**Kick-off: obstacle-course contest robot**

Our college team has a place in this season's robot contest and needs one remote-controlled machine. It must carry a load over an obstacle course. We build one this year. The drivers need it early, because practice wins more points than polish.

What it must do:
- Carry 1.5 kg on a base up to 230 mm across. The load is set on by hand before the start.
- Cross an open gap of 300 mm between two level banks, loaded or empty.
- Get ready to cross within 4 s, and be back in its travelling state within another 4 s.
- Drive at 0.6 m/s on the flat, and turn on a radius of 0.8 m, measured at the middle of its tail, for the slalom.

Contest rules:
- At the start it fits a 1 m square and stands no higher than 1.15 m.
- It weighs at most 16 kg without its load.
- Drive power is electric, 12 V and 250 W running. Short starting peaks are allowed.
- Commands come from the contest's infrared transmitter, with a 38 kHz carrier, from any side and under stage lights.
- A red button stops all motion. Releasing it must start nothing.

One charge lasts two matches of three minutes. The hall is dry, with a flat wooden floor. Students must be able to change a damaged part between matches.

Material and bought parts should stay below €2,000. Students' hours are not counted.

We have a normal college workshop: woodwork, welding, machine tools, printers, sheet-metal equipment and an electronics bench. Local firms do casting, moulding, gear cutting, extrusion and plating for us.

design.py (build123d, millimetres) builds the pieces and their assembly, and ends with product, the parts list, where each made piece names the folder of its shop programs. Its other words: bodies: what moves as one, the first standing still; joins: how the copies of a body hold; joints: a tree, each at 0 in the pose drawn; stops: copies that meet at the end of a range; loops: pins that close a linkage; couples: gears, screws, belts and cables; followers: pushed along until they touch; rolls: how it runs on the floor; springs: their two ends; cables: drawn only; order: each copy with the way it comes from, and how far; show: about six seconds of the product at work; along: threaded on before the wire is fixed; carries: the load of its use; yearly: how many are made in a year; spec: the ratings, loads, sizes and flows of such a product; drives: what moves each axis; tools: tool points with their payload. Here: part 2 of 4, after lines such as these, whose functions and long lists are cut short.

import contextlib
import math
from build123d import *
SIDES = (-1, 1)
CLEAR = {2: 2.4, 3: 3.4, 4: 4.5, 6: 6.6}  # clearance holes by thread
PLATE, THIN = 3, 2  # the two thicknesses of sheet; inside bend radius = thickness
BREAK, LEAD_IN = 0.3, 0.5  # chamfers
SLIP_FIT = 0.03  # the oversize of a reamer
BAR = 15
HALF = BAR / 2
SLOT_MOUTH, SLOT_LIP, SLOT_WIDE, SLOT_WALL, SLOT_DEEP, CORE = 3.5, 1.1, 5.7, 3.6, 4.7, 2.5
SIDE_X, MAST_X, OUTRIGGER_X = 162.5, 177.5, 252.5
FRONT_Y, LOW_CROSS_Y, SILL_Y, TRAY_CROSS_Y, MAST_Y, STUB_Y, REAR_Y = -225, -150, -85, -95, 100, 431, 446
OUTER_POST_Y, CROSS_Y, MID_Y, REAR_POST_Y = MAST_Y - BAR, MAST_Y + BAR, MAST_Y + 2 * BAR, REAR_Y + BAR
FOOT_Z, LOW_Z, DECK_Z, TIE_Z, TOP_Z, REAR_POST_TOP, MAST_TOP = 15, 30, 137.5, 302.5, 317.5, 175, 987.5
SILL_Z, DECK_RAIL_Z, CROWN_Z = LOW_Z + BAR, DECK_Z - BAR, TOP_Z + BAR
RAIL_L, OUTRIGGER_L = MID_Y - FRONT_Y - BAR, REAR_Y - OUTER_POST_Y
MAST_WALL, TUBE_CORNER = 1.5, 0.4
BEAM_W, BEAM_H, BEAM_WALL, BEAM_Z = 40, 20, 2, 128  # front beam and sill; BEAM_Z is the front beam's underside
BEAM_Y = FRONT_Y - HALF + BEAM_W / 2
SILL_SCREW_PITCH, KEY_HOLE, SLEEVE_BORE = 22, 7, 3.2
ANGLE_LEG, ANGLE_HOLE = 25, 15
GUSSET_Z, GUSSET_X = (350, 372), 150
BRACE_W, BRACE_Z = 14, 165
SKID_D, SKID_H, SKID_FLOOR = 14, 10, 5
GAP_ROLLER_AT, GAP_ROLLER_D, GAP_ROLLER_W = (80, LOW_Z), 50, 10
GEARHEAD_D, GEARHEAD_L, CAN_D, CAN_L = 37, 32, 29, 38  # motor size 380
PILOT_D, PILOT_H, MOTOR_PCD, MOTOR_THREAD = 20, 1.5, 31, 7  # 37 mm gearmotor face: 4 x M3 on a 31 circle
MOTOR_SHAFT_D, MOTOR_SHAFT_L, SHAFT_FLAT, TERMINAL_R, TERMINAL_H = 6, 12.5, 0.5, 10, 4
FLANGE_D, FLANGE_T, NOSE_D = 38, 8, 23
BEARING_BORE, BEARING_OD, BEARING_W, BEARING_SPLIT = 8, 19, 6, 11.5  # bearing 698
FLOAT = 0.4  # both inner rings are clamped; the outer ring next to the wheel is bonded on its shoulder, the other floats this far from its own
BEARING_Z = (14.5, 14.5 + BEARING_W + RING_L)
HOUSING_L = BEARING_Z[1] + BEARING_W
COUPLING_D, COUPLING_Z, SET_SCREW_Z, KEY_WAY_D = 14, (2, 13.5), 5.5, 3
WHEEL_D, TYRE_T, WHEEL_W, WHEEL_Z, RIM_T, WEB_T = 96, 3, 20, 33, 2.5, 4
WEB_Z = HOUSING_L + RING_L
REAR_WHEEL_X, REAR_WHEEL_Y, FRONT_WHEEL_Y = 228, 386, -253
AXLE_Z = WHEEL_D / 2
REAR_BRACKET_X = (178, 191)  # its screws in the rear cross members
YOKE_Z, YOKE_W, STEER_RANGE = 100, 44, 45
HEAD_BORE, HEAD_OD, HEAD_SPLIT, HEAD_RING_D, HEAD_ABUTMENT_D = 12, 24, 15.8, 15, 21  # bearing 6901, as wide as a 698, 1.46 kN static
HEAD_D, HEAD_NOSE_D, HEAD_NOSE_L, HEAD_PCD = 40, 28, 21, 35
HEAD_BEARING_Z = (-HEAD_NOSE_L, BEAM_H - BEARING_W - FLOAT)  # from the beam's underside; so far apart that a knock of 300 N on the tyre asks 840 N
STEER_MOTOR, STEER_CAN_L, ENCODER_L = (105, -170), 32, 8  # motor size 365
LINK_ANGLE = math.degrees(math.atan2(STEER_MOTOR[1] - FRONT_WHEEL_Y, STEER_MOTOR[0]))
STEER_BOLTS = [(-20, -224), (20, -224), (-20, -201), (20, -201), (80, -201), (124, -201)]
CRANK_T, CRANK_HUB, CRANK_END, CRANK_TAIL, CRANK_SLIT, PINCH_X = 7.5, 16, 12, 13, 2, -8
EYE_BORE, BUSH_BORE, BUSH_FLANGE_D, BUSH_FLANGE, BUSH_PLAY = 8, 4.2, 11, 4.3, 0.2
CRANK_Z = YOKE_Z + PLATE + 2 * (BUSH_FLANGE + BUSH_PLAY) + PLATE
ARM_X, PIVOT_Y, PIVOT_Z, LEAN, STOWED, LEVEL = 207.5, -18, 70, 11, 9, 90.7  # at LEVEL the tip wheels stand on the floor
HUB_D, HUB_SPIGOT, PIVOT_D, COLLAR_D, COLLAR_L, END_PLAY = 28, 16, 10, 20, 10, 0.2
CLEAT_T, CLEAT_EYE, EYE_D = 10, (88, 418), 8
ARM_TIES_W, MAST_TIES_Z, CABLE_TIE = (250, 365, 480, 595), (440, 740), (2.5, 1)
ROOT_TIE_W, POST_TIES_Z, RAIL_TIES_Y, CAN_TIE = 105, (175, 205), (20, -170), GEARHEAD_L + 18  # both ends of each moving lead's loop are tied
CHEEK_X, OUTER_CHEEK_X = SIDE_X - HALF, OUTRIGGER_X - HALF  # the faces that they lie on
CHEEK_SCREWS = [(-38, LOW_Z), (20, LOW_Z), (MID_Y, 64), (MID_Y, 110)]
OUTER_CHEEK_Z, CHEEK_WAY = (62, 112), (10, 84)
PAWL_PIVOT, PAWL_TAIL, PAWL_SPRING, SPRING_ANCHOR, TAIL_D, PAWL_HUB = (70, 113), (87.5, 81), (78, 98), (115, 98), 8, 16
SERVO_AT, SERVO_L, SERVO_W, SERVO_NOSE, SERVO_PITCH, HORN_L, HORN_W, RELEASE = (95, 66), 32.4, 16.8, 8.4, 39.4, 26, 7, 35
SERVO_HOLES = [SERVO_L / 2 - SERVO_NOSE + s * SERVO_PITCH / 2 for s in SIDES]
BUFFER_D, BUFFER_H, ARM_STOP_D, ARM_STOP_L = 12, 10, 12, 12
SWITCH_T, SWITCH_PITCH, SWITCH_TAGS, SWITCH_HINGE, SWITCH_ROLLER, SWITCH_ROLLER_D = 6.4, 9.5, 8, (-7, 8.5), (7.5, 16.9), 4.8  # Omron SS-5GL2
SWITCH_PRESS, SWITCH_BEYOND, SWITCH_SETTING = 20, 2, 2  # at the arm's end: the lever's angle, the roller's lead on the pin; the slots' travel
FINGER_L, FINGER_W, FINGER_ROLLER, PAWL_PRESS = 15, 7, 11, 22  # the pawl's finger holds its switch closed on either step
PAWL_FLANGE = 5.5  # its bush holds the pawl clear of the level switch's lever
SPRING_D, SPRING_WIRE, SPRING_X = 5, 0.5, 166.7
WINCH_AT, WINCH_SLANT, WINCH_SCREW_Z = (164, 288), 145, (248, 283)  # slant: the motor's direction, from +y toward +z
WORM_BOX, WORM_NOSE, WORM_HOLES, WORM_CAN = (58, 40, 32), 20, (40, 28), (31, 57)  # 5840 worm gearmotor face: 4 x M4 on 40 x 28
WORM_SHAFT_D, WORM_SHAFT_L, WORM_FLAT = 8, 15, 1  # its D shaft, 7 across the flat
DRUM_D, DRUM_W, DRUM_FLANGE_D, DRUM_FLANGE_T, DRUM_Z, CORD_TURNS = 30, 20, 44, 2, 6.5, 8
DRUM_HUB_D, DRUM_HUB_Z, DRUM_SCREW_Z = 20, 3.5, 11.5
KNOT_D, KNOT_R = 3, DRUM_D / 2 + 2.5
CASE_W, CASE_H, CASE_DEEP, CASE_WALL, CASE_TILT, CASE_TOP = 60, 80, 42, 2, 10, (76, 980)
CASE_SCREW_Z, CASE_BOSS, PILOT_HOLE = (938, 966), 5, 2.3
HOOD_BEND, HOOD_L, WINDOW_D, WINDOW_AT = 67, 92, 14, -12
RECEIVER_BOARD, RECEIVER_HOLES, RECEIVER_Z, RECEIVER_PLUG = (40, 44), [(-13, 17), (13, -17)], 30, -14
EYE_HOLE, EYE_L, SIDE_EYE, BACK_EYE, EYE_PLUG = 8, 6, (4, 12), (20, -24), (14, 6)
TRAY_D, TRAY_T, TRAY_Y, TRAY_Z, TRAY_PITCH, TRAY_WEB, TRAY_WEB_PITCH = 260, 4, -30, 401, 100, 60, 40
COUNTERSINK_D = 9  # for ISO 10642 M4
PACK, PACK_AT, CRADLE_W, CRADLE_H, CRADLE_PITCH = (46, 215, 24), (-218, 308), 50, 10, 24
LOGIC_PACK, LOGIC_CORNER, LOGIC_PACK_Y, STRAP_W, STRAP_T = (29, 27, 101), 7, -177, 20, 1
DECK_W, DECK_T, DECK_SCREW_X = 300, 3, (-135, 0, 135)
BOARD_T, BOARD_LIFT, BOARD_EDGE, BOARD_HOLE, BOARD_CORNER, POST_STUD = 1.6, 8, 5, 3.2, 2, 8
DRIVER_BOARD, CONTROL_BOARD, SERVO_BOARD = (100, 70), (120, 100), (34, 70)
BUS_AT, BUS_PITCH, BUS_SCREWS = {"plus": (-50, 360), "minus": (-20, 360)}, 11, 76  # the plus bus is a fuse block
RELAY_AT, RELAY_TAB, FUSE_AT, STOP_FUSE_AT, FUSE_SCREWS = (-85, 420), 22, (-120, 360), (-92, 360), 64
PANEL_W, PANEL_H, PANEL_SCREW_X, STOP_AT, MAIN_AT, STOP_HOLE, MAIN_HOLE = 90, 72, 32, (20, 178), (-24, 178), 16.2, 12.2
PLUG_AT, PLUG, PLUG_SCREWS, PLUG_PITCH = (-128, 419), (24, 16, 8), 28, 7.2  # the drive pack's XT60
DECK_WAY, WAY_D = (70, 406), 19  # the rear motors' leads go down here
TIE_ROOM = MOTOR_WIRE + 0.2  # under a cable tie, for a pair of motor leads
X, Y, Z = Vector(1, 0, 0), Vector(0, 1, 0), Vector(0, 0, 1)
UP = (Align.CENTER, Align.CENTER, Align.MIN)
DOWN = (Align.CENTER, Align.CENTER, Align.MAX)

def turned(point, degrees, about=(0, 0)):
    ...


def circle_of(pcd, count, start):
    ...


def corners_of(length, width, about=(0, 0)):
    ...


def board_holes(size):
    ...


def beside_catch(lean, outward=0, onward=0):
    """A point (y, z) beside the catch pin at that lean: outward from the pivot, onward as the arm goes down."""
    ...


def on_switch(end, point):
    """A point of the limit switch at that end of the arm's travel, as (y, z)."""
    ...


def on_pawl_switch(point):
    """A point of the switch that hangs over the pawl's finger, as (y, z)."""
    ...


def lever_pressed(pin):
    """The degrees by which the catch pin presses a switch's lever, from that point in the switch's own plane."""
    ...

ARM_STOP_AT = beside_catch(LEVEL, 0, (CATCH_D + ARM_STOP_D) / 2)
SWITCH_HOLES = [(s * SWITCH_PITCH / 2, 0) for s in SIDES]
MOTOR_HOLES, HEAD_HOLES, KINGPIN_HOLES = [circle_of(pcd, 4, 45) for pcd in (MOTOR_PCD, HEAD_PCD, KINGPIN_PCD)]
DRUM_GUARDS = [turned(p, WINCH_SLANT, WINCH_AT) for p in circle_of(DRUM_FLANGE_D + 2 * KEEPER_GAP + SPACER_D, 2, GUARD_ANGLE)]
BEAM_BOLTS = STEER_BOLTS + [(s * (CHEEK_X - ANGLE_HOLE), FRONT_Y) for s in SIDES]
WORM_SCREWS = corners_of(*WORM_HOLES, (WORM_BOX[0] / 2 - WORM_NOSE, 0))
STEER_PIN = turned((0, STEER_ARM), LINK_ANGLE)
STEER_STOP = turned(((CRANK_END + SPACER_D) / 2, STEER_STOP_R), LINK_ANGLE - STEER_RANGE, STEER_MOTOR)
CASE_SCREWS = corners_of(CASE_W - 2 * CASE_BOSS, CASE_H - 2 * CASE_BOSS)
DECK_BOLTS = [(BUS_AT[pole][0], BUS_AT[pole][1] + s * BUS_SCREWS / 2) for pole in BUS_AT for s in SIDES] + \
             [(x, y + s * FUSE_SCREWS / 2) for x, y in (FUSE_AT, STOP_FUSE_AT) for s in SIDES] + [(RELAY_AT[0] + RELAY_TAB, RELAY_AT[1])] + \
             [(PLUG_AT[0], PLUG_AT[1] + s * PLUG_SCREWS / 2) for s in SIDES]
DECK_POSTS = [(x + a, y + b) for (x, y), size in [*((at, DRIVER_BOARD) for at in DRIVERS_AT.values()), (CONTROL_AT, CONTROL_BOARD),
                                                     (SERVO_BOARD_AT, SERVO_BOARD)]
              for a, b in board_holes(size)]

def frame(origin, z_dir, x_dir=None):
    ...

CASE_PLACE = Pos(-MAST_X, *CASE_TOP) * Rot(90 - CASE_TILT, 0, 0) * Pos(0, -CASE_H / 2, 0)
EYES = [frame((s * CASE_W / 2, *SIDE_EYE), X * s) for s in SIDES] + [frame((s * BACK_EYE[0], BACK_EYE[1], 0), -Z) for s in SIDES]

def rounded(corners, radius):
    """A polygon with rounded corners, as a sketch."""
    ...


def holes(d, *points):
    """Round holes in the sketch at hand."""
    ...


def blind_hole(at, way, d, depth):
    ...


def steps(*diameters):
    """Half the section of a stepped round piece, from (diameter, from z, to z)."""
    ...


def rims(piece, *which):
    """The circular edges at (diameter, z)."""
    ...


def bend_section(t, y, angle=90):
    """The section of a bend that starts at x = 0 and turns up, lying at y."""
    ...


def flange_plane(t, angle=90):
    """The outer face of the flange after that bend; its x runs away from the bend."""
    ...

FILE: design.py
def make_winch_plate():
    front, (low, high) = OUTER_POST_Y - HALF, WINCH_SCREW_Z
    box = [turned(p, WINCH_SLANT, WINCH_AT) for p in ((-WORM_NOSE - 2, 22), (-WORM_NOSE - 2, -22), (9, -31), (WORM_BOX[0] - WORM_NOSE + 2, -22))]
    with BuildPart() as plate:
        with BuildSketch():
            add(rounded([(front, low - 9), (front + 30, low - 9), *box, (front + 35, high + 9), (front, high + 9)], 6))
            holes(14, WINCH_AT)
            holes(CLEAR[4], *[turned(p, WINCH_SLANT, WINCH_AT) for p in WORM_SCREWS])
            holes(CLEAR[3], (OUTER_POST_Y, low), (OUTER_POST_Y, high), *DRUM_GUARDS)
            holes(26, (front + 45, (low + high) / 2 + 3))
        extrude(amount=PLATE)
    return plate.part


def make_drum():
    """z runs from the worm gearbox's face."""
    near, far = DRUM_Z + DRUM_FLANGE_T, DRUM_Z + DRUM_FLANGE_T + DRUM_W
    end, bore = far + DRUM_FLANGE_T, WORM_SHAFT_D + SLIP_FIT
    with BuildPart() as drum:
        revolve(steps((DRUM_HUB_D, DRUM_HUB_Z, DRUM_Z), (DRUM_FLANGE_D, DRUM_Z, near), (DRUM_D, near, far), (DRUM_FLANGE_D, far, end)), Axis.Z)
        revolve(steps((bore, DRUM_HUB_Z, end)), Axis.Z, mode=Mode.SUBTRACT)
        chamfer(rims(drum, (DRUM_HUB_D, DRUM_HUB_Z), (bore, DRUM_HUB_Z), (DRUM_FLANGE_D, DRUM_Z), (DRUM_FLANGE_D, end), (bore, end)), LEAD_IN)
        blind_hole((DRUM_D / 2, 0, DRUM_SCREW_Z), -X, 4, DRUM_D / 2)
        blind_hole((0, KNOT_R, far), Z, KNOT_D, DRUM_FLANGE_T)  # the cord is knotted behind it
    return drum.part


# ---------------------------------------------------------------- receiver
def make_receiver_case():
    """Open toward +z; the wedge on its back lies on the mast."""
    mast = CASE_PLACE.inverse() * Pos(-MAST_X, MAST_Y - HALF, 0)
    with BuildPart() as case:
        with BuildSketch():
            RectangleRounded(CASE_W, CASE_H, CASE_BOSS)
        extrude(amount=CASE_DEEP)
        with Locations(mast * Pos(0, 0, sum(CASE_SCREW_Z) / 2)):
            Box(BAR, 28, CASE_SCREW_Z[1] - CASE_SCREW_Z[0] + 12, align=(Align.CENTER, Align.MAX, Align.CENTER))
        with BuildSketch(Plane.XY.offset(CASE_WALL)):
            RectangleRounded(CASE_W - 2 * CASE_WALL, CASE_H - 2 * CASE_WALL, CASE_BOSS - CASE_WALL)
            with Locations(*CASE_SCREWS):
                RectangleRounded(8, 8, 2, mode=Mode.SUBTRACT)
        extrude(amount=CASE_DEEP, mode=Mode.SUBTRACT)
        with Locations(*[(x, WINDOW_AT + y, CASE_WALL) for x, y in RECEIVER_HOLES]):
            Cylinder(3.5, RECEIVER_Z - CASE_WALL, align=UP)
        for x, y in CASE_SCREWS:
            blind_hole((x, y, CASE_DEEP), -Z, PILOT_HOLE, 10)
        for x, y in RECEIVER_HOLES:
            blind_hole((x, WINDOW_AT + y, RECEIVER_Z), -Z, PILOT_HOLE, 10)
        with Locations(*[mast * Pos(0, 0, z) * Rot(90, 0, 0) for z in CASE_SCREW_Z]):
            Cylinder(PILOT_HOLE / 2, 12, align=UP, mode=Mode.SUBTRACT)
        blind_hole((0, -CASE_H / 2, 10), Y, 12, CASE_WALL)  # for the lead and its plug
        with Locations(*EYES):
            Cylinder(EYE_HOLE / 2, CASE_WALL, align=DOWN, mode=Mode.SUBTRACT)
    return case.part


def make_receiver_hood():
    """Closes the case, and folds back over it against the stage lights."""
    with BuildPart() as hood:
        with BuildSketch() as lid:
            Rectangle(CASE_H + THIN, CASE_W, align=(Align.MAX, Align.CENTER))
            fillet(lid.vertices().group_by(Axis.X)[0], CASE_BOSS)
            holes(WINDOW_D, (WINDOW_AT - CASE_H / 2 - THIN, 0))
            holes(BOARD_HOLE, *[(y - CASE_H / 2 - THIN, x) for x, y in CASE_SCREWS])
        extrude(amount=THIN)
        extrude(bend_section(THIN, -CASE_W / 2, HOOD_BEND), CASE_W, dir=Y)
        with BuildSketch(flange_plane(THIN, HOOD_BEND)) as flap:
            Rectangle(HOOD_L, CASE_W, align=(Align.MIN, Align.CENTER))
            fillet(flap.vertices().group_by(Axis.X)[-1], 2)
        extrude(amount=THIN)
    return hood.part


# ---------------------------------------------------------------- tray
def make_tray():
    with BuildPart() as tray:
        Cylinder(TRAY_D / 2, TRAY_T, align=UP)
        with Locations(*[(x, y, TRAY_T) for x, y in corners_of(TRAY_PITCH, TRAY_PITCH)]):
            CounterSinkHole(CLEAR[4] / 2, COUNTERSINK_D / 2, counter_sink_angle=90)
    return tray.part


def make_tray_bracket():
    """Lies on its top face; x runs forward to the bend, and the web goes down to the cross member."""
    middle, reach, edge = TRAY_CROSS_Y - HALF + PLATE - TRAY_Y, TRAY_PITCH / 2 + 9, TRAY_WEB / 2
    drop = TRAY_Z - 2 * PLATE - CROWN_Z
    with BuildPart() as bracket:
        with BuildSketch():
            with Locations((middle, 0)):
                RectangleRounded(2 * reach, 2 * reach, 9)
                Circle(TRAY_PITCH / 4, mode=Mode.SUBTRACT)
            Rectangle(-middle - reach, TRAY_WEB, align=(Align.MAX, Align.CENTER))
            holes(CLEAR[4], *corners_of(TRAY_PITCH, TRAY_PITCH, (middle, 0)))
        extrude(amount=PLATE)
        extrude(bend_section(PLATE, -edge), TRAY_WEB, dir=Y)
        with BuildSketch(flange_plane(PLATE)) as web:
            Rectangle(drop + HALF, TRAY_WEB, align=(Align.MIN, Align.CENTER))
            fillet(web.vertices().group_by(Axis.X)[-1], 4)
            holes(CLEAR[3], *[(drop, s * TRAY_WEB_PITCH / 2) for s in SIDES])
        extrude(amount=PLATE)
    return bracket.part


# ---------------------------------------------------------------- batteries and electrics
def make_battery_cradle():
    length = REAR_Y - CROSS_Y + BAR
    with BuildPart() as cradle:
        with BuildSketch():
            Rectangle(CRADLE_W, CRADLE_H, align=(Align.CENTER, Align.MIN))
            with Locations((0, THIN)):
                Rectangle(CRADLE_W - 2 * THIN, CRADLE_H, align=(Align.CENTER, Align.MIN), mode=Mode.SUBTRACT)
        extrude(amount=length)
        for x, z in corners_of(CRADLE_PITCH, length - BAR, (0, length / 2)):
            blind_hole((x, 0, z), Y, CLEAR[3], THIN)
    return cradle.part


def make_pack_holder():
    """Its foot shares three bolts of the steering plate, and ties the steering head's top to the beam; x runs backward to the bend behind the logic battery."""
    bend, width = LOGIC_PACK_Y + LOGIC_PACK[1] / 2 - THIN, LOGIC_PACK[0]
    on = lambda x, y: (y - bend, STEER_BOLTS[0][0] - x)
    left, right, edge = STEER_BOLTS[0][0] - width / 2, STEER_BOLTS[0][0] + width / 2, HEAD_D / 2
    with BuildPart() as holder:
        with BuildSketch() as foot:
            Polygon(*[on(*p) for p in ((left, bend), (left, FRONT_Y - HALF), (-edge, FRONT_WHEEL_Y - edge), (edge, FRONT_WHEEL_Y - edge),
                                       (edge + 9, FRONT_Y), (edge + 9, BEAM_Y), (right, BEAM_Y), (right, bend))], align=None)
            fillet(foot.vertices().filter_by_position(Axis.X, FRONT_WHEEL_Y - edge - bend - 1, -1), 6)
            holes(HEAD_ABUTMENT_D, on(0, FRONT_WHEEL_Y))
            holes(CLEAR[3], *[on(*p) for p in STEER_BOLTS[:3]], *[on(a, FRONT_WHEEL_Y + b) for a, b in HEAD_HOLES])
        extrude(amount=THIN)
        extrude(bend_section(THIN, -width / 2), width, dir=Y)
        with BuildSketch(flange_plane(THIN)) as back:
            Rectangle(LOGIC_PACK[2] - THIN, width, align=(Align.MIN, Align.CENTER))
            fillet(back.vertices().group_by(Axis.X)[-1], 2)
        extrude(amount=THIN)
    return holder.part


def make_deck():
    with BuildPart() as deck:
        with BuildSketch():
            with Locations((0, (CROSS_Y + REAR_Y) / 2)):
                RectangleRounded(DECK_W, REAR_Y - CROSS_Y + BAR, 6)
            holes(CLEAR[3], *DECK_POSTS, *DECK_BOLTS, *[(x, y) for x in DECK_SCREW_X for y in (CROSS_Y, REAR_Y)])
            holes(WAY_D, DECK_WAY)
        extrude(amount=DECK_T)
    return deck.part


def make_switch_panel():
    with BuildPart() as panel:
        with BuildSketch():
            with Locations((0, DECK_Z - HALF)):
                RectangleRounded(PANEL_W, PANEL_H, 5, align=(Align.CENTER, Align.MIN))
            holes(STOP_HOLE, STOP_AT)
            holes(MAIN_HOLE, MAIN_AT)
            holes(CLEAR[3], *[(s * PANEL_SCREW_X, DECK_Z) for s in SIDES])
        extrude(amount=THIN)
    return panel.part


def bare_board(size, fixings):
    with BuildPart() as board:
        with BuildSketch():
            RectangleRounded(*size, BOARD_CORNER)
            holes(BOARD_HOLE, *fixings)
        extrude(amount=BOARD_T)
    return board.part


def make_driver_board():
    return bare_board(DRIVER_BOARD, board_holes(DRIVER_BOARD))


def make_control_board():
    return bare_board(CONTROL_BOARD, board_holes(CONTROL_BOARD))


def make_servo_board():
    return bare_board(SERVO_BOARD, board_holes(SERVO_BOARD))


def make_receiver_board():
    return bare_board(RECEIVER_BOARD, RECEIVER_HOLES)


# ---------------------------------------------------------------- bought parts
# Screws and set screws in metal threads that have no lock nut or spring washer take medium threadlocker.
BUTTON_HEAD = {3: (5.7, 1.65, 2), 4: (7.6, 2.2, 2.5), 5: (9.5, 2.75, 3)}  # across, high, key
NUT = {2: (4, 1.6), 3: (5.5, 2.4), 4: (7, 3.2), 6: (10, 5.2)}  # across flats, high
LOCK_NUT_H, THIN_NUT_H, CAPTIVE_WASHER = {3: 4, 4: 5, 6: 7}, 1.5, 0.8
SLOT_WASHER_D, SLOT_NUT_L, SLOT_BALL_D = 9, 10, 3  # a head on a profile has a washer that spans the slot and its lips
WASHER, WIDE_WASHER = {3: (3.2, 7, 0.5), 4: (4.3, 9, 0.8), 6: (6.4, 12, 1.6)}, {4: (4.3, 12, 1), 5: (5.3, 15, 1.2)}


def key_socket(top, key, depth):
    with BuildSketch(Plane.XY.offset(top)) as sketch:
        RegularPolygon(key / 2, 6, major_radius=False)
    extrude(sketch.sketch, -depth, mode=Mode.SUBTRACT)


def make_screw(d, length):
    across, high, key = BUTTON_HEAD[d]
    with BuildPart() as screw:
        Cylinder(across / 2, high, align=UP)
        chamfer(rims(screw, (across, high)), 0.7 * high)
        Cylinder(d / 2, length, align=DOWN)
        key_socket(high, key, 0.6 * high)
    return screw.part


def make_sems_screw(length, washer=SLOT_WASHER_D):
    with BuildPart() as screw:
        with Locations((0, 0, CAPTIVE_WASHER)):
            add(make_screw(3, length))
        Cylinder(washer / 2, CAPTIVE_WASHER, align=UP)
    return screw.part


def make_cap_screw(length):
    with BuildPart() as screw:
        revolve(steps((2, -length, 0), (3.8, 0, 2)), Axis.Z)
        key_socket(2, 1.5, 1.1)
    return screw.part


def make_countersunk_screw(length):
    with BuildPart() as screw:
        Cone(2, 4.48, 2.48, align=DOWN)
        Cylinder(2, length, align=DOWN)
        key_socket(0, 2.5, 1.5)
    return screw.part


def make_tapping_screw(length):
    with BuildPart() as screw:
        revolve(steps((2.9, -length, 0), (5.5, 0, 2.4)), Axis.Z)
        chamfer(rims(screw, (5.5, 2.4), (2.9, -length)), 1)
    return screw.part


def make_set_screw(d, length):
    with BuildPart() as screw:
        Cylinder(d / 2, length, align=DOWN)
        key_socket(0, d / 2, d / 2)
    return screw.part


def make_nut(d, high=None, lock=False):
    flats, body = NUT[d]
    with BuildPart() as nut:
        with BuildSketch():
            RegularPolygon(flats / 2, 6, major_radius=False)
        extrude(amount=high or body)
        if lock:
            Cylinder(0.47 * flats, LOCK_NUT_H[d], align=UP)
        Hole(d / 2)
    return nut.part


def make_slot_nut():
    """z = 0 lies under the slot's lips; the sprung ball presses on its floor, and keeps the nut where it is put."""
    with BuildPart() as nut:
        with Locations((1, 0, 0)):
            Box(SLOT_NUT_L, *NUT[3], align=UP)
        Hole(1.5)
        with Locations((SLOT_NUT_L / 2 - 1, 0, SLOT_DEEP - SLOT_LIP - SLOT_BALL_D / 2)):
            Sphere(SLOT_BALL_D / 2)
    return nut.part


def make_ring(bore, outside, length):
    with BuildPart() as ring:
        Cylinder(outside / 2, length, align=UP)
        Hole(bore / 2)
    return ring.part


def make_bearing_ring(bore, outside, seat):
    with BuildPart() as ring:
        add(make_ring(bore, outside, BEARING_W))
        chamfer(rims(ring, (seat, 0), (seat, BEARING_W)), BREAK)
    return ring.part


def make_collar():
    with BuildPart() as collar:
        add(make_ring(PIVOT_D + 0.02, COLLAR_D, COLLAR_L))
        blind_hole((COLLAR_D / 2, 0, COLLAR_L / 2), -X, 4, COLLAR_D / 2)
    return collar.part


def make_gearhead():
    with BuildPart() as head:
        revolve(steps((GEARHEAD_D, -GEARHEAD_L, 0), (PILOT_D, 0, PILOT_H)), Axis.Z)
        chamfer(rims(head, (GEARHEAD_D, -GEARHEAD_L)), 2)
        chamfer(rims(head, (GEARHEAD_D, 0), (PILOT_D, PILOT_H)), BREAK)
        blind_hole(Z * PILOT_H, -Z, MOTOR_SHAFT_D + 0.06, 12)
        for x, y in MOTOR_HOLES:
            blind_hole((x, y, 0), -Z, 3, MOTOR_THREAD)
    return head.part


def make_motor_can(length, encoder=0):
    end = -GEARHEAD_L - length - encoder
    with BuildPart() as can:
        revolve(steps((CAN_D, end, -GEARHEAD_L), (10, end - 3, end)), Axis.Z)
        chamfer(rims(can, (CAN_D, end)), 1.5)
        with Locations(*[(s * TERMINAL_R, 0, end) for s in SIDES]):
            Box(1, 4, TERMINAL_H, align=DOWN)
        with Locations(*[(0, s * CAN_D / 2, end + encoder + 9) for s in SIDES]):  # vents
            Box(9, 4, 4, mode=Mode.SUBTRACT)
    return can.part


def make_motor_shaft():
    with BuildPart() as shaft:
        revolve(steps((MOTOR_SHAFT_D, PILOT_H - 11.9, MOTOR_SHAFT_L)), Axis.Z)
        chamfer(rims(shaft, (MOTOR_SHAFT_D, MOTOR_SHAFT_L)), BREAK)
        with Locations((MOTOR_SHAFT_D / 2, 0, PILOT_H + 1)):
            Box(2 * SHAFT_FLAT, MOTOR_SHAFT_D, MOTOR_SHAFT_L, align=UP, mode=Mode.SUBTRACT)
    return shaft.part


def make_worm_motor():
    """The output stands along z; the motor lies along x, with the encoder on its end."""
    (length, width, deep), can_d, can_l = WORM_BOX, WORM_CAN[0], WORM_CAN[1] + ENCODER_L
    with BuildPart() as motor:
        with BuildSketch():
            with Locations((length / 2 - WORM_NOSE, 0)):
                RectangleRounded(length, width, 6)
        extrude(amount=-deep)
        with Locations(frame((length - WORM_NOSE, 0, -deep / 2), X, Y)):
            Cylinder(can_d / 2, can_l, align=UP)
            with Locations(*[(s * TERMINAL_R, 0, can_l) for s in SIDES]):
                Box(1, 4, TERMINAL_H, align=UP)
        blind_hole((0, 0, 0), -Z, WORM_SHAFT_D + 0.06, 20)
        for x, y in WORM_SCREWS:
            blind_hole((x, y, 0), -Z, 4, 9)
    return motor.part


def make_worm_shaft():
    with BuildPart() as shaft:
        revolve(steps((WORM_SHAFT_D, -19.9, WORM_SHAFT_L)), Axis.Z)
        chamfer(rims(shaft, (WORM_SHAFT_D, WORM_SHAFT_L)), LEAD_IN)
        with Locations((WORM_SHAFT_D / 2, 0, PLATE)):
            Box(2 * WORM_FLAT, WORM_SHAFT_D, WORM_SHAFT_L, align=UP, mode=Mode.SUBTRACT)
    return shaft.part


def make_servo():
    """z = 0 is the face of its mounting lugs."""
    with BuildPart() as servo:
        with Locations((SERVO_L / 2 - SERVO_NOSE, 0, 0)):
            Box(SERVO_PITCH + 5, SERVO_W, 2.5, align=DOWN)
            with Locations((0, 0, 5)):
                Box(SERVO_L, SERVO_W, 31, align=DOWN)
        Cylinder(6, 7, align=UP)
        blind_hole(Z * 7, -Z, 5.06, 6)
        for x in SERVO_HOLES:
            blind_hole((x, 0, 0), -Z, CLEAR[2], 2.5)
    return servo.part


def make_servo_horn():
    plane = PLATE + PAWL_FLANGE + BUSH_PLAY
    with BuildPart() as horn:
        revolve(steps((5, 1.1, plane)), Axis.Z)
        with BuildSketch(Plane.XY.offset(plane)):
            with Locations(((HORN_L - HORN_W / 2) / 2, 0)):
                SlotCenterToCenter(HORN_L - HORN_W / 2, HORN_W)
        extrude(amount=PLATE)
    return horn.part


def make_limit_switch():
    with BuildPart() as switch:
        with BuildSketch():
            with Locations((0, 2.1)):
                Rectangle(19.8, 10.2)
            holes(CLEAR[2], *[(s * SWITCH_PITCH / 2, 0) for s in SIDES])
        extrude(amount=SWITCH_T / 2, both=True)
        with Locations(*[(x, -4.5, 0) for x in (-SWITCH_TAGS, 0, SWITCH_TAGS)]):
            Box(0.6, 3.5, 3)
    return switch.part


def make_switch_lever():
    hinge, roller = Vector(*SWITCH_HINGE), Vector(*SWITCH_ROLLER)
    with BuildPart() as lever:
        with BuildSketch():
            SlotCenterPoint((hinge + roller) / 2, roller, 0.6)
            with Locations(hinge):
                Circle(1.25)
            with Locations(roller):
                Circle(SWITCH_ROLLER_D / 2)
        extrude(amount=1.8, both=True)
    return lever.part


def make_buffer():
    with BuildPart() as buffer:
        revolve(steps((4, -10, 0), (BUFFER_D, 0, BUFFER_H)), Axis.Z)
        chamfer(rims(buffer, (BUFFER_D, BUFFER_H)), 1)
    return buffer.part


def make_pawl_spring():
    """Its eyes lie at the origin and along x."""
    length, eye = math.dist(PAWL_SPRING, SPRING_ANCHOR), 1.5 + SPRING_WIRE
    with BuildPart() as spring:
        with BuildSketch():
            with Locations((0, 0), (length, 0)):
                Circle(eye)
            with Locations((length / 2, 0)):
                Rectangle(length, SPRING_WIRE)
            holes(3.02, (0, 0), (length, 0))
        extrude(amount=SPRING_WIRE / 2, both=True)
        with Locations(frame((length / 2, 0, 0), X)):
            Cylinder(SPRING_D / 2, length - 12)
    return spring.part


def make_band(width, height, wide, t, shoulder=0):
    """A strap or tape round a rectangle whose upper corners may be round."""
    with BuildPart() as band:
        with BuildSketch() as inside:
            Rectangle(width, height)
            if shoulder:
                fillet(inside.vertices().group_by(Axis.Y)[-1], shoulder)
            hugged = inside.sketch
            offset(amount=t)
            add(hugged, mode=Mode.SUBTRACT)
        extrude(amount=wide / 2, both=True)
    return band.part


def make_can_tie():
    """Round the front motor's can and the leads that lie on it, toward +y."""
    wide, t = CABLE_TIE
    with BuildPart() as tie:
        with BuildSketch() as inside:
            Circle(CAN_D / 2)
            Rectangle(2 * TIE_ROOM, CAN_D / 2 + TIE_ROOM, align=(Align.CENTER, Align.MIN))
            hugged = inside.sketch
            offset(amount=t)
            add(hugged, mode=Mode.SUBTRACT)
        extrude(amount=wide / 2, both=True)
    return tie.part


def make_drive_battery():
    """Two sticks of five sub-C cells in a shrink sleeve."""
    width, length, height = PACK
    with BuildPart() as pack:
        with BuildSketch():
            SlotOverall(width, height)
        extrude(amount=length / 2, both=True)
        chamfer(pack.edges().filter_by(Plane.XY), 2)
    return pack.part


def make_logic_battery():
    with BuildPart() as pack:
        with BuildSketch():
            RectangleRounded(*LOGIC_PACK[:2], LOGIC_CORNER)
        extrude(amount=LOGIC_PACK[2])
        chamfer(pack.edges().filter_by(Plane.XY), 2.5)
    return pack.part


def make_board_post():
    with BuildPart() as post:
        with BuildSketch():
            RegularPolygon(2.75, 6, major_radius=False)
        extrude(amount=BOARD_LIFT)
        Cylinder(1.5, POST_STUD, align=DOWN)
        blind_hole(Z * BOARD_LIFT, -Z, 3, 6)
    return post.part


def make_bus_bar():
    with BuildPart() as bus:
        Box(18, BUS_SCREWS + 12, PLATE, align=UP)
        Box(16, BUS_SCREWS - 10, 11, align=UP)
        with Locations((0, 0, 11)), GridLocations(0, BUS_PITCH, 1, 6):
            Cylinder(3.5, 3, align=UP)
        for s in SIDES:
            blind_hole((0, s * BUS_SCREWS / 2, 0), Z, CLEAR[3], PLATE)
    return bus.part


def make_fuse_block():
    """Five blade fuses beside their terminals; the last terminal feeds them all."""
    with BuildPart() as block:
        add(make_bus_bar())
        Box(26, BUS_SCREWS - 10, 11, align=(Align.MAX, Align.CENTER, Align.MIN))
        with Locations((-15, -BUS_PITCH / 2, 11)), GridLocations(0, BUS_PITCH, 1, 5):
            Box(19, 5, 12, align=UP)
    return block.part


def make_fuse_holder():
    with BuildPart() as holder:
        Box(20, FUSE_SCREWS + 12, PLATE, align=UP)
        Box(20, FUSE_SCREWS - 12, 12, align=UP)
        Box(8, 20, 26, align=UP)
        with Locations(*[(0, s * 19, 12) for s in SIDES]):
            Cylinder(4, 6, align=UP)
        for s in SIDES:
            blind_hole((0, s * FUSE_SCREWS / 2, 0), Z, CLEAR[3], PLATE)
    return holder.part


def make_pack_plug():
    with BuildPart() as plug:
        Box(12, PLUG_SCREWS + 10, PLATE, align=UP)
        with Locations((0, 0, PLATE)):
            Box(*PLUG, align=UP)
        for s in SIDES:
            blind_hole((0, s * PLUG_SCREWS / 2, 0), Z, CLEAR[3], PLATE)
    return plug.part


def make_cable_bushing():
    """z = 0 is the face of a 3 mm panel; the barb springs out behind it."""
    with BuildPart() as bushing:
        revolve(steps((WAY_D + 2, 0, 1.5), (WAY_D - 0.1, -PLATE, 0)), Axis.Z)
        with Locations((0, 0, -PLATE)):
            Cone(WAY_D / 2 - 0.4, WAY_D / 2 + 0.4, 3, align=DOWN)
        Hole(WAY_D / 2 - 1.5)
    return bushing.part


def make_mast_cap():
    ribs = BAR - 2 * MAST_WALL + 0.04
    with BuildPart() as cap:
        Box(BAR, BAR, 1.5, align=UP)
        chamfer(cap.edges().group_by(Axis.Z)[-1], 1)
        Box(ribs, ribs, 5, align=DOWN)
    return cap.part


def make_relay():
    with BuildPart() as relay:
        Box(28, 28, 26, align=UP)
        with Locations((RELAY_TAB - 3, 0, 0)):
            Box(18, 14, PLATE, align=UP)
        with Locations(*[(x, y, 26) for x, y in circle_of(17, 4, 0)]):
            Box(6.3, 0.8, 9, align=UP)
        blind_hole((RELAY_TAB, 0, 0), Z, CLEAR[3], PLATE)
    return relay.part


def make_panel_switch(thread, body):
    """A switch body behind the panel, with its threaded neck and its two tags; z = 0 is the panel's front."""
    with BuildPart() as switch:
        with Locations((0, 0, -THIN)):
            Box(*body, align=DOWN)
        revolve(steps((thread, -THIN, 8)), Axis.Z)
        blind_hole(Z * 8, -Z, thread - 4, 10)
        with Locations(*[(0, s * 7, -THIN - body[2]) for s in SIDES]):
            Box(6.3, 0.8, 7, align=DOWN)
    return switch.part


def make_panel_nut(thread):
    with BuildPart() as nut:
        with BuildSketch():
            RegularPolygon(thread / 2 + 1.5, 6, major_radius=False)
            Circle(thread / 2, mode=Mode.SUBTRACT)
        extrude(amount=2.5)
    return nut.part


def make_stop_button():
    with BuildPart() as button:
        revolve(steps((11.9, 2, 12), (30, 12, 22)), Axis.Z)
        fillet(rims(button, (30, 22)), 5)
    return button.part


def make_toggle():
    with BuildPart() as toggle:
        with Locations((0, 0, 5)):
            Sphere(3.95)
            with Locations(Rot(-12, 0, 0)):
                Cone(1.6, 2.2, 14, align=UP)
    return toggle.part


def make_lens():
    with BuildPart() as lens:
        revolve(steps((WINDOW_D - 0.1, -THIN, 0), (WINDOW_D + 4, 0, 5)), Axis.Z)
        fillet(rims(lens, (WINDOW_D + 4, 5)), 4.5)
    return lens.part


def make_eye():
    """z = 0 is the outer face of the case."""
    with BuildPart() as eye:
        revolve(steps((EYE_HOLE - 0.1, -EYE_L, 0), (EYE_HOLE + 2, 0, 2)), Axis.Z)
        fillet(rims(eye, (EYE_HOLE + 2, 2)), 1.5)
    return eye.part


# ---------------------------------------------------------------- assembly: each copy with its place, its body and its step
PLACES, BODIES, JOINS, ORDER, SLOT_NUTS = {}, {"frame": []}, [], [], {}
JOINTS, DRIVES, COUPLES, FOLLOWERS, STOPS, SPRINGS, LOOPS, TYRES = [], [], [], [], [], [], [], {}
bench = [(ORDER, "frame")]  # the list of steps and the body that are being built


def listed(vector):
    return [round(c, 4) for c in Vector(vector)]


def axis_of(place):
    return Plane(place).z_dir


def copy(piece, place, body=None):
    PLACES.setdefault(piece, []).append(place)
    name = f"{piece}-{len(PLACES[piece])}"
    BODIES.setdefault(body or bench[-1][1], []).append(name)
    return name


def step(names, way=None, travel=40, **more):
    bench[-1][0].append({"put": names, **({"from": listed(way), "travel": travel} if way else {}), **more})
    return names


def put(piece, place, way=None, travel=40, body=None, **more):
    return step([copy(piece, place, body)], way, travel, **more)[0]

def put_along(piece, places, travel, body=None):
    """Several copies in one step, all coming in along the first one's z."""
    return step([copy(piece, place, body) for place in places], axis_of(places[0]), travel)


@contextlib.contextmanager
def group(name, way, travel=40, body=None, **more):
    """What is put together aside, and then goes in as one."""
    bench.append(([], body or bench[-1][1]))
    yield
    done = bench.pop()[0]
    bench[-1][0].append({"group": name, "steps": done})
    step(["@" + name], way, travel, **more)


def profile(piece, place, way=None, travel=40, length=0):
    """A T-slot bar. With its length given, its nuts are slid in from the far end before it goes in."""
    if not length:
        return put(piece, place, way, travel)
    with group(f"{piece} {len(PLACES.get(piece, [])) + 1} with nuts", way, travel):
        name = put(piece, place)
        SLOT_NUTS[name] = (step([], axis_of(place), length), axis_of(place))
    return name


def screws(d, length, points, out, body=None):
    """Button-head screws whose heads bear at these points."""
    return put_along(f"Screw M{d}x{length}", [frame(p, out) for p in points], length + 2, body)


def washers(d, points, out, body=None, wide=False):
    put_along(f"{'Wide washer' if wide else 'Washer'} M{d}", [frame(p, out) for p in points], 25, body)
    return [Vector(p) + out * (WIDE_WASHER if wide else WASHER)[d][2] for p in points]


def lock_nuts(d, points, out, body=None):
    return put_along(f"Lock nut M{d}", [frame(p, out) for p in points], 12, body)


def bolts(d, length, points, out, grip):
    screws(d, length, points, out)
    lock_nuts(d, [Vector(p) - out * grip for p in points], -out)


def sems_screws(length, points, out):
    """Screws whose captive washers bear on a profile at these points."""
    return put_along(f"Sems screw M3x{length}", [frame(p, out) for p in points], length + 2)


def slot_screws(bar, points, out, grip, path=None):
    """Screws through that grip into nuts in a bar's slot; the points lie on the bar's face. A path leads out of a crowded place."""
    nuts, along = SLOT_NUTS[bar]
    nuts += [copy("Slot nut", frame(Vector(p) - out * SLOT_LIP, -out, along)) for p in points]
    piece = {THIN: "Screw M3x6", PLATE: "Sems screw M3x8", BAR: "Sems screw M3x20"}[grip]  # each passes the nut, and stays off the slot's floor
    names = [copy(piece, frame(Vector(p) + out * grip, out)) for p in points]
    if path:
        step(names, path=[listed(move) for move in path])
    else:
        step(names, out, grip + 7)


def end_screws(points, out):
    """Screws through one bar into the tapped core of the next; the points lie on the first bar's centre line."""
    sems_screws(25, [Vector(p) + out * HALF for p in points], out)


def tie(piece, places, bar):
    JOINS.extend([put(piece, place, in_place="wound"), bar, "tie"] for place in places)


def upright(side, x, t=PLATE):
    """The place of a plate drawn in (y, z) that lies from x outward on that side."""
    return frame((side * (x + t / 2) - t / 2, 0, 0), X, Y)


def hinge(name, on, at, axis, **more):
    JOINTS.append({"name": name, "type": "hinge", "on": on, "moves": name, "at": listed(at), "axis": listed(axis), **more})


def word(side):
    return "left" if side < 0 else "right"


def bearing_pair(place, on, turning, housing, bearing, spacer, heights, located):
    """A housing with its two bearings and the spacer between them; only the outer ring at the located height is bonded."""
    out = axis_of(place)
    seats = put(housing, place, body=on)
    for z, way in zip(heights, (-out, out)):
        rings = step([copy(f"{bearing} outer ring", place * Pos(0, 0, z), on), copy(f"{bearing} inner ring", place * Pos(0, 0, z), turning)], way, 25)
        if z == located:
            JOINS.append([rings[0], seats, "glue"])
        if z == heights[0]:
            put(spacer, place * Pos(0, 0, z + BEARING_W), out, heights[1] - z + 3, turning)


def wheel_drive(name, on, place):
    """Gearmotor, bearings, axle and wheel, on a plate that lies against the housing's flange."""
    out, at = axis_of(place), lambda x, y, z: (place * Pos(x, y, z)).position
    with group(f"{name} cartridge", -out, 42):
        bearing_pair(place, on, name, "Bearing housing", "Bearing", "Spacer ring", BEARING_Z, BEARING_Z[1])
        with group(f"{name} axle", -out, 48, name):  # the set screw is drawn tight through the housing, once the motor is on
            put("Wheel axle", place)
            put_along("Set screw M4x4", [place * frame((MOTOR_SHAFT_D / 2 - SHAFT_FLAT + 4, 0, SET_SCREW_Z), X)], 8)
    motor = step([copy("Wheel gearhead", place, on), copy("Wheel motor", place, on), copy("Wheel motor shaft", place, name)], -out, 15)
    screws(3, 16, [at(x, y, FLANGE_T + PLATE) for x, y in MOTOR_HOLES], out, on)
    put("Spacer ring", place * Pos(0, 0, HOUSING_L), out, 20, name)
    with group(f"{name} with tyre", out, 26, name):
        JOINS.append([put("Wheel", place), put("Tyre", place, in_place="wound"), "glue"])
    lock_nuts(6, washers(6, [at(0, 0, WEB_Z + WEB_T)], out, name), out, name)
    TYRES[name] = JOINS[-1][1]
    MOTOR_PLACES[name] = (on, place)
    hinge(name, on, at(0, 0, WHEEL_Z), X)
    # The motor gives 13 mN m at its rated 2.3 A and 38 at the driver's limit of 6 A; the gearhead, 90:1, passes 73% of it
    DRIVES.append({"joint": name, "by": [motor[0], motor[2]], "rated": 0.85, "peak": 2.5, "speed": 180 * 6})
    return motor[1]


def build_chassis():
    low, top, mid, deck, rear, cross = {}, {}, {}, {}, {}, {}
    profile("Lower cross", frame((-CHEEK_X, LOW_CROSS_Y, LOW_Z), X, Y))
    for s in SIDES:
        x = s * SIDE_X
        low[s] = profile("Lower rail", frame((x, FRONT_Y + HALF, LOW_Z), Y, X), X * s, length=RAIL_L)
        end_screws([(x, LOW_CROSS_Y, LOW_Z)], X * s)
        front = profile("Front post", Pos(x, FRONT_Y, FOOT_Z), -Y, length=TOP_Z)
        top[s] = profile("Rail", frame((x, FRONT_Y + HALF, TOP_Z), Y, X), Y, length=RAIL_L)
        end_screws([(x, FRONT_Y, z) for z in (LOW_Z, TOP_Z)], -Y)
        mid[s] = profile("Mid post", Pos(x, MID_Y, LOW_Z - HALF), Y, length=TOP_Z)
        end_screws([(x, MID_Y, z) for z in (LOW_Z, TOP_Z)], Y)
        deck[s] = profile("Rail", frame((x, MID_Y + HALF, DECK_RAIL_Z), Y, X), Y, length=RAIL_L)
        end_screws([(x, MID_Y, DECK_RAIL_Z)], -Y)
        put("Skid", Pos(x, FRONT_Y, FOOT_Z - SKID_H), -Z, 10)
        screws(3, 12, [(x, FRONT_Y, FOOT_Z - SKID_FLOOR)], -Z)
        BARS["front post", s] = front
    for z in (SILL_Z, DECK_Z):
        cross[CROSS_Y, z] = profile("Long cross", frame((-OUTER_CHEEK_X, CROSS_Y, z), X, Y), -Y, length=2 * OUTER_CHEEK_X * (z == DECK_Z))
        for s in SIDES:
            slot_screws(mid[s], [(s * SIDE_X, MID_Y - HALF, z)], -Y, BAR)
    cross[REAR_Y, DECK_Z] = profile("Long cross", frame((-OUTER_CHEEK_X, REAR_Y, DECK_Z), X, Z), Z, length=2 * OUTER_CHEEK_X)
    for s in SIDES:
        slot_screws(deck[s], [(s * SIDE_X, REAR_Y, DECK_RAIL_Z + HALF)], Z, BAR)
        rear[s] = profile("Rear post", Pos(s * MAST_X, REAR_POST_Y, SILL_Z - HALF), Y, length=REAR_POST_TOP)
        slot_screws(deck[s], [(s * (SIDE_X + HALF), REAR_POST_Y, DECK_RAIL_Z)], X * s, BAR)
    cross[REAR_Y, SILL_Z] = profile("Long cross", frame((-OUTER_CHEEK_X, REAR_Y, SILL_Z), X, Z), -Y, length=2 * OUTER_CHEEK_X)
    for z in (SILL_Z, DECK_Z):
        slot_screws(cross[REAR_Y, z], [(s * MAST_X, REAR_Y + HALF, z) for s in SIDES], Y, BAR)
    BARS.update(low=low, top=top, mid=mid, cross=cross)
    for s in SIDES:
        build_latch(s)
        build_gap_roller(s)
    put("Sill", frame((-SIDE_X - HALF, SILL_Y, LOW_Z + HALF + BEAM_H / 2), X, Y), Z)
    BARS["tray cross"] = profile("Tray cross", frame((-SIDE_X - HALF, TRAY_CROSS_Y, CROWN_Z), X, Y), Z, length=RAIL_L)
    crown = profile("Rail", frame((-SIDE_X - HALF, MAST_Y, CROWN_Z), X, Y), Z, length=RAIL_L)
    for s in SIDES:
        x, out = s * MAST_X, X * s
        slot_screws(low[s], [(s * SIDE_X, SILL_Y + k * SILL_SCREW_PITCH / 2, LOW_Z + HALF) for k in SIDES], Z, BEAM_WALL)
        slot_screws(top[s], [(s * SIDE_X, TRAY_CROSS_Y, TOP_Z + HALF)], Z, BAR)
        mast = put("Mast", Pos(x, MAST_Y, LOW_Z - HALF), out)
        JOINS.append([put("Mast cap", Pos(x, MAST_Y, MAST_TOP), Z, 10), mast, "press"])
        slot_screws(low[s], [(x - s * HALF, MAST_Y, LOW_Z)], out, BAR)
        slot_screws(top[s], [(x - s * HALF, MAST_Y, TOP_Z)], out, BAR)
        slot_screws(cross[CROSS_Y, DECK_Z], [(x, MAST_Y + HALF, DECK_Z)], -Y, BAR)
        slope = math.degrees(math.atan2(BRACE_Z - CROWN_Z, REAR_POST_Y - MAST_Y))
        put("Brace", upright(s, MAST_X + HALF) * Pos((MAST_Y + REAR_POST_Y) / 2, (CROWN_Z + BRACE_Z) / 2) * Rot(0, 0, slope), out)
        screws(3, 30, [(x + s * (HALF + PLATE), MAST_Y, CROWN_Z)], out)
        slot_screws(rear[s], [(x + s * HALF, REAR_POST_Y, BRACE_Z)], out, PLATE)
        put("Mast gusset", frame((0, MAST_Y - HALF - THIN * (s < 0), 0), -Y * s, out), -Y)
        slot_screws(crown, [(s * GUSSET_X, MAST_Y - HALF, CROWN_Z)], -Y, THIN)
        bolts(3, 25, [(x, MAST_Y - HALF - THIN, z) for z in GUSSET_Z], -Y, BAR + THIN)


def build_gap_roller(s):
    """Its bolt also pins the inner cheek to the lower rail."""
    out, name, at = X * s, f"{word(s)} gap roller", lambda x: Vector(s * x, *GAP_ROLLER_AT)
    bush, middle = frame(at(CHEEK_X - PLATE), -out), at(CHEEK_X - 2 * PLATE - BUSH_PLAY - GAP_ROLLER_W / 2)
    put("Roller bush", bush, -out, 15)
    put("Gap roller", frame(middle, -out), -out, 15, name)
    pivot_screw(bush, 40, PLATE, GAP_ROLLER_W)
    lock_nuts(4, washers(4, [at(SIDE_X + HALF)], out), out)
    hinge(name, "frame", middle, X)


def build_rear_drive(s):
    out = X * s
    put(f"{word(s).title()} rear bracket", frame((s * (REAR_WHEEL_X - WHEEL_Z + FLANGE_T + PLATE), REAR_Y - HALF - 2 * PLATE, 0), -out, Y), -Y)
    for z in (SILL_Z, DECK_Z):
        slot_screws(BARS["cross"][REAR_Y, z], [(s * at, REAR_Y - HALF, z) for at in REAR_BRACKET_X], -Y, PLATE)
    wheel_drive(f"{word(s)} rear wheel", "frame", frame((s * (REAR_WHEEL_X - WHEEL_Z), REAR_WHEEL_Y, AXLE_Z), out, -Y))


def build_outrigger(s):
    """Closes over the rear wheel, and its cheek slides onto the pivot bar's end behind the arm."""
    out, x = X * s, s * OUTRIGGER_X
    with group(f"{word(s)} outrigger", out):
        post = BARS["outer post", s] = profile("Outer post", Pos(x, OUTER_POST_Y, SILL_Z - HALF), length=TIE_Z)
        for z in (SILL_Z, DECK_Z):
            profile("Outrigger rail", frame((x, OUTER_POST_Y + HALF, z), Y, X), Y)
        end_screws([(x, OUTER_POST_Y, z) for z in (SILL_Z, DECK_Z)], -Y)
        profile("Stub post", Pos(x, STUB_Y, SILL_Z + HALF), out)
        end_screws([(x, STUB_Y, SILL_Z)], -Z)
        end_screws([(x, STUB_Y, DECK_Z)], Z)
        put("Outer cheek", upright(s, OUTER_CHEEK_X - PLATE), -out)
        sems_screws(25, [(x + s * HALF, OUTER_POST_Y, z) for z in OUTER_CHEEK_Z], out)
        lock_nuts(3, [(s * (OUTER_CHEEK_X - PLATE), OUTER_POST_Y, z) for z in OUTER_CHEEK_Z], -out)
    end_screws([(x, y, z) for y in (CROSS_Y, REAR_Y) for z in (SILL_Z, DECK_Z)], out)
    profile("Top tie", frame((s * (MAST_X - HALF), OUTER_POST_Y, TIE_Z), out, Y), -Y)
    end_screws([(x, OUTER_POST_Y, TIE_Z)], out)
    sems_screws(40, [(s * MAST_X, OUTER_POST_Y - HALF, TIE_Z)], -Y)
    lock_nuts(3, [(s * MAST_X, MAST_Y + HALF, TIE_Z)], Y)
    tie("Post cable tie", [Pos(x, OUTER_POST_Y - TIE_ROOM / 2, z) for z in POST_TIES_Z], post)


def pivot_screw(place, length, flange=BUSH_FLANGE, journal=PLATE):
    """The washer and screw that hold a flanged bush down."""
    out = axis_of(place)
    screws(4, length, washers(4, [place.position + out * (flange + journal + 2 * BUSH_PLAY)], out, wide=True), out)


def build_front_drive():
    kingpin, motor, top = Vector(0, FRONT_WHEEL_Y, 0), Vector(*STEER_MOTOR), BEAM_Z + BEAM_H
    pins = [at + Vector(*STEER_PIN) for at in (kingpin, motor)]
    head, link_z = Pos(kingpin + Z * BEAM_Z), YOKE_Z + PLATE + BUSH_FLANGE + BUSH_PLAY
    with group("front beam", -Y, 160):
        put("Front beam", frame((-CHEEK_X, BEAM_Y, BEAM_Z + BEAM_H / 2), X, Y))
        put_along("Beam sleeve", [Pos(*p, BEAM_Z + BEAM_WALL) for p in BEAM_BOLTS], BEAM_H)
        for s in SIDES:
            put("Corner angle", frame((s * CHEEK_X, FRONT_Y, top), Y * s, -X * s), Z)
            put("Corner angle", frame((s * CHEEK_X, FRONT_Y, BEAM_Z), -Y * s, -X * s), -Z)
        bolts(3, 30, [(s * (CHEEK_X - ANGLE_HOLE), FRONT_Y, top + THIN) for s in SIDES], Z, BEAM_H + 2 * THIN)
        put("Steering plate", Pos(0, 0, BEAM_Z - PLATE), -Z)
        with group("steering head", Z, 50):
            bearing_pair(head, "frame", "steering", "Steering head", "Head bearing", "Kingpin sleeve", HEAD_BEARING_Z, HEAD_BEARING_Z[0])
        put("Pack holder", frame((STEER_BOLTS[0][0], LOGIC_PACK_Y + LOGIC_PACK[1] / 2 - THIN, top), Z, Y), Z)
        bolts(3, 30, [(x, y, top + THIN) for x, y in STEER_BOLTS[:3]], Z, BEAM_H + PLATE + THIN)
        bolts(3, 30, [(x, y, top) for x, y in STEER_BOLTS[3:]], Z, BEAM_H + PLATE)
        bolts(3, 30, [kingpin + Vector(*p, BEAM_Z - PLATE) for p in HEAD_HOLES], -Z, BEAM_H + PLATE + THIN)
        # The shaft's flat faces the head of the crank's screw
        gearmotor = frame(motor + Z * BEAM_Z, -Z, X)
        MOTOR_PLACES["steering"] = ("frame", gearmotor)
        crank = Pos(motor + Z * CRANK_Z) * Rot(0, 0, LINK_ANGLE + 90)
        unit = step([copy("Steering gearhead", gearmotor), copy("Steering motor", gearmotor),
                     copy("Steering motor shaft", frame(gearmotor.position, -Z, -Plane(crank).y_dir), "steering crank")], Z, 20)
        screws(3, 8, [motor + Vector(*p, BEAM_Z - PLATE) for p in MOTOR_HOLES], -Z)
        stop = put("Short sleeve", frame((*STEER_STOP, BEAM_Z - PLATE), -Z), -Z, 12)
        bolts(3, 18, [(*STEER_STOP, BEAM_Z - PLATE - CLEAT_T)], -Z, CLEAT_T + PLATE)
        lever = put("Steering crank", crank, -Z, 12, "steering crank")
        screws(4, 16, [(crank * Pos(PINCH_X, -CRANK_HUB / 2, CRANK_T / 2)).position], -Plane(crank).y_dir, "steering crank")
        JOINS.append([lever, unit[2], "clamp"])
        with group("yoke", -Z, 55, "steering"):
            put("Yoke", frame(kingpin + X * (WHEEL_Z - FLANGE_T - 2 * PLATE) + Z * (YOKE_Z + PLATE), -Z, X))
            put("Kingpin", Pos(kingpin + Z * (YOKE_Z + PLATE)), Z, 10)
            screws(3, 6, [kingpin + Vector(*p, YOKE_Z) for p in KINGPIN_HOLES], -Z)
            bush = Pos(pins[0] + Z * (YOKE_Z + PLATE))
            put("Pivot bush", bush, Z, 10)
            put("Steering link", Pos((pins[0] + pins[1]) / 2 + Z * link_z) * Rot(0, 0, LINK_ANGLE), Z, 10, "steering link")
            pivot_screw(bush, 18)
            lock_nuts(4, [pins[0] + Z * YOKE_Z], -Z)
            put("Pivot bush", frame(pins[1] + Z * CRANK_Z, -Z), Z, 10, "steering crank")
        bench.append((bench[-1][0], "steering crank"))
        pivot_screw(frame(pins[1] + Z * CRANK_Z, -Z), 16)
        bench.pop()
        screws(5, 10, washers(5, [kingpin + Z * (top - FLOAT)], Z, "steering", wide=True), Z, "steering")
        hinge("steering crank", "frame", crank.position, Z, range=[-STEER_RANGE, STEER_RANGE])
        hinge("steering", "frame", kingpin + Z * YOKE_Z, Z, range=[-STEER_RANGE, STEER_RANGE])
        hinge("steering link", "steering crank", pins[1] + Z * (link_z + PLATE / 2), Z, range=[-STEER_RANGE, STEER_RANGE])
        can = wheel_drive("front wheel", "steering", frame(kingpin + Vector(WHEEL_Z, 0, AXLE_Z), -X, -Y))
    for s in SIDES:
        slot_screws(BARS["front post", s], [(s * CHEEK_X, FRONT_Y, z) for z in (BEAM_Z - ANGLE_HOLE, top + ANGLE_HOLE)], -X * s, THIN)
    tie("Post cable tie", [frame((SIDE_X, y, TOP_Z - TIE_ROOM / 2), Y, X) for y in RAIL_TIES_Y], BARS["top"][1])
    tie("Post cable tie", [frame((SIDE_X - TIE_ROOM / 2, FRONT_Y, POST_TIES_Z[1]), Z, Y)], BARS["front post", 1])
    JOINS.append([put("Can cable tie", frame(kingpin + Vector(WHEEL_Z + CAN_TIE, 0, AXLE_Z), X, Y), body="steering", in_place="wound"), can, "tie"])
    LOOPS.append({"between": ["steering link", "steering"], "at": listed(pins[0] + Z * (link_z + PLATE / 2)), "axis": [0, 0, 1]})
    # The encoder counts from this stop, which the crank seeks at a quarter of the voltage, with 1.5 N m
    STOPS.append({"joint": "steering crank", "at": -STEER_RANGE, "between": [lever, stop]})
    DRIVES.append({"joint": "steering crank", "by": [unit[0], unit[2]], "rated": 2, "peak": 3, "speed": 180})


def limit_switch(s, name, x, on, pressed, by):
    """A switch that lies from x outward on the inner cheek; on gives its points as (y, z), and the copy by presses its lever so many degrees."""
    out, at = X * s, lambda x, point: Vector(s * x, *on(point))
    origin, along, across = [at(x + SWITCH_T / 2, p) for p in ((0, 0), (1, 0), (0, 1))]
    place = SWITCH_PLACES[name] = frame(origin, (along - origin).cross(across - origin), along - origin)
    if pressed is None:
        pressed = lever_pressed((place.inverse() * Pos(s * x, *beside_catch(LEAN))).position)
    swung = place * Pos(*SWITCH_HINGE) * Rot(0, 0, -pressed) * Pos(*SWITCH_HINGE).inverse()
    lever = step([copy("Limit switch", place), copy("Switch lever", swung, name + " switch")], out, 12)[1]
    put_along("Screw M2x12" if x == CHEEK_X else "Screw M2x16", [frame(at(x + SWITCH_T, p), out) for p in SWITCH_HOLES], 18)
    put_along("Nut M2", [frame(at(CHEEK_X - PLATE, p), -out) for p in SWITCH_HOLES], 6)
    hinge(name + " switch", "frame", (place * Pos(*SWITCH_HINGE)).position, -axis_of(place), range=[-pressed, round(SWITCH_PRESS + 3 - pressed, 1)])
    FOLLOWERS.append({"joint": name + " switch", "between": [lever, by], "toward": -1})


def build_latch(s):
    """The inner cheek with pawl, spring, release servo, arm stop and three switches."""
    out, side, inside, pin = X * s, word(s), CHEEK_X - PLATE, f"Catch pin-{1 + (s > 0)}"
    at = lambda x, point: Vector(s * x, *point)
    pawl_x = CHEEK_X + PAWL_FLANGE + BUSH_PLAY
    with group(f"{side} cheek", None, path=[listed(-out * 60), listed(-Y * 50), listed(Z * 400)]):
        cheek = put("Inner cheek", upright(s, inside))
        JOINS.append([put("Cable bushing", frame(at(CHEEK_X, CHEEK_WAY), out), out, 10), cheek, "snap"])
        servo = frame(at(inside, SERVO_AT), out, Z)
        case = put("Servo", servo, -out, 15)
        lugs = [(SERVO_AT[0], SERVO_AT[1] + z) for z in SERVO_HOLES]
        put_along("Screw M2x8", [frame(at(inside - 2.5, p), -out) for p in lugs], 10)
        put_along("Nut M2", [frame(at(CHEEK_X, p), out, Y) for p in lugs], 10)
        unit = [case, put("Servo horn", servo, out, 10, f"{side} release")]
        for end, name in ((STOWED, "stowed"), (LEVEL, "level")):
            limit_switch(s, f"{side} {name}", CHEEK_X, lambda point: on_switch(end, point), None, pin)
        bush = frame(at(CHEEK_X, PAWL_PIVOT), out)
        put("Pawl bush", bush, out, 10)
        pawl = put("Pawl", upright(s, pawl_x) * Pos(*PAWL_PIVOT), out, 10, f"{side} pawl")
        pivot_screw(bush, 22, PAWL_FLANGE)
        lock_nuts(4, [at(inside, PAWL_PIVOT)], -out)
        put_along("Nut M3", [frame(at(CHEEK_X, SPRING_ANCHOR), out)], 10)
        put_along("Thin nut M3", [frame(at(pawl_x + PLATE, PAWL_SPRING), out)], 10, f"{side} pawl")
        spring = put("Pawl spring", frame(at(SPRING_X, PAWL_SPRING), X, Y), out, 10)
        screws(3, 8, [at(pawl_x + 8, PAWL_SPRING)], out, f"{side} pawl")
        screws(3, 20, [at(SPRING_X + 0.8, SPRING_ANCHOR)], out)
        lock_nuts(3, [at(inside, SPRING_ANCHOR)], -out)
        stop = put("Arm stop", frame(at(CHEEK_X, ARM_STOP_AT), out), out, 12)
        bolts(4, 22, [at(CHEEK_X + ARM_STOP_L, ARM_STOP_AT)], out, ARM_STOP_L + PLATE)
        put("Switch pad", upright(s, CHEEK_X) * Pos(*on_pawl_switch((0, 0))), out, 12)
        FOLLOWERS.append({"joint": f"{side} pawl", "between": [pawl, unit[1]], "toward": -1})
        limit_switch(s, f"{side} latched", CHEEK_X + PLATE, on_pawl_switch, PAWL_PRESS, pawl)
    slot_screws(BARS["low"][s], [at(CHEEK_X, p) for p in CHEEK_SCREWS if p[1] == LOW_Z], -out, PLATE)
    slot_screws(BARS["mid"][s], [at(CHEEK_X, p) for p in CHEEK_SCREWS if p[1] != LOW_Z], -out, PLATE)
    hinge(f"{side} release", "frame", at(inside + 5, SERVO_AT), X, range=[0, RELEASE])
    hinge(f"{side} pawl", "frame", at(pawl_x + PLATE / 2, PAWL_PIVOT), -X, range=[0, 22])
    SPRINGS.append({"copy": spring, "from": [f"{side} pawl", listed(at(SPRING_X, PAWL_SPRING))], "to": ["frame", listed(at(SPRING_X, SPRING_ANCHOR))]})
    DRIVES.append({"joint": f"{side} release", "by": unit, "rated": 0.15, "peak": 0.38, "speed": 300})
    STOPS.append({"joint": f"{side} arm", "at": LEVEL - LEAN, "between": [pin, stop]})


def arm_place(s):
    return Pos(s * ARM_X, PIVOT_Y, PIVOT_Z) * Rot(LEAN, 0, 0)


def on_arm(s, u, point):
    """A point of an arm; u runs outward from its middle."""
    return (arm_place(s) * Pos(s * u, *point)).position
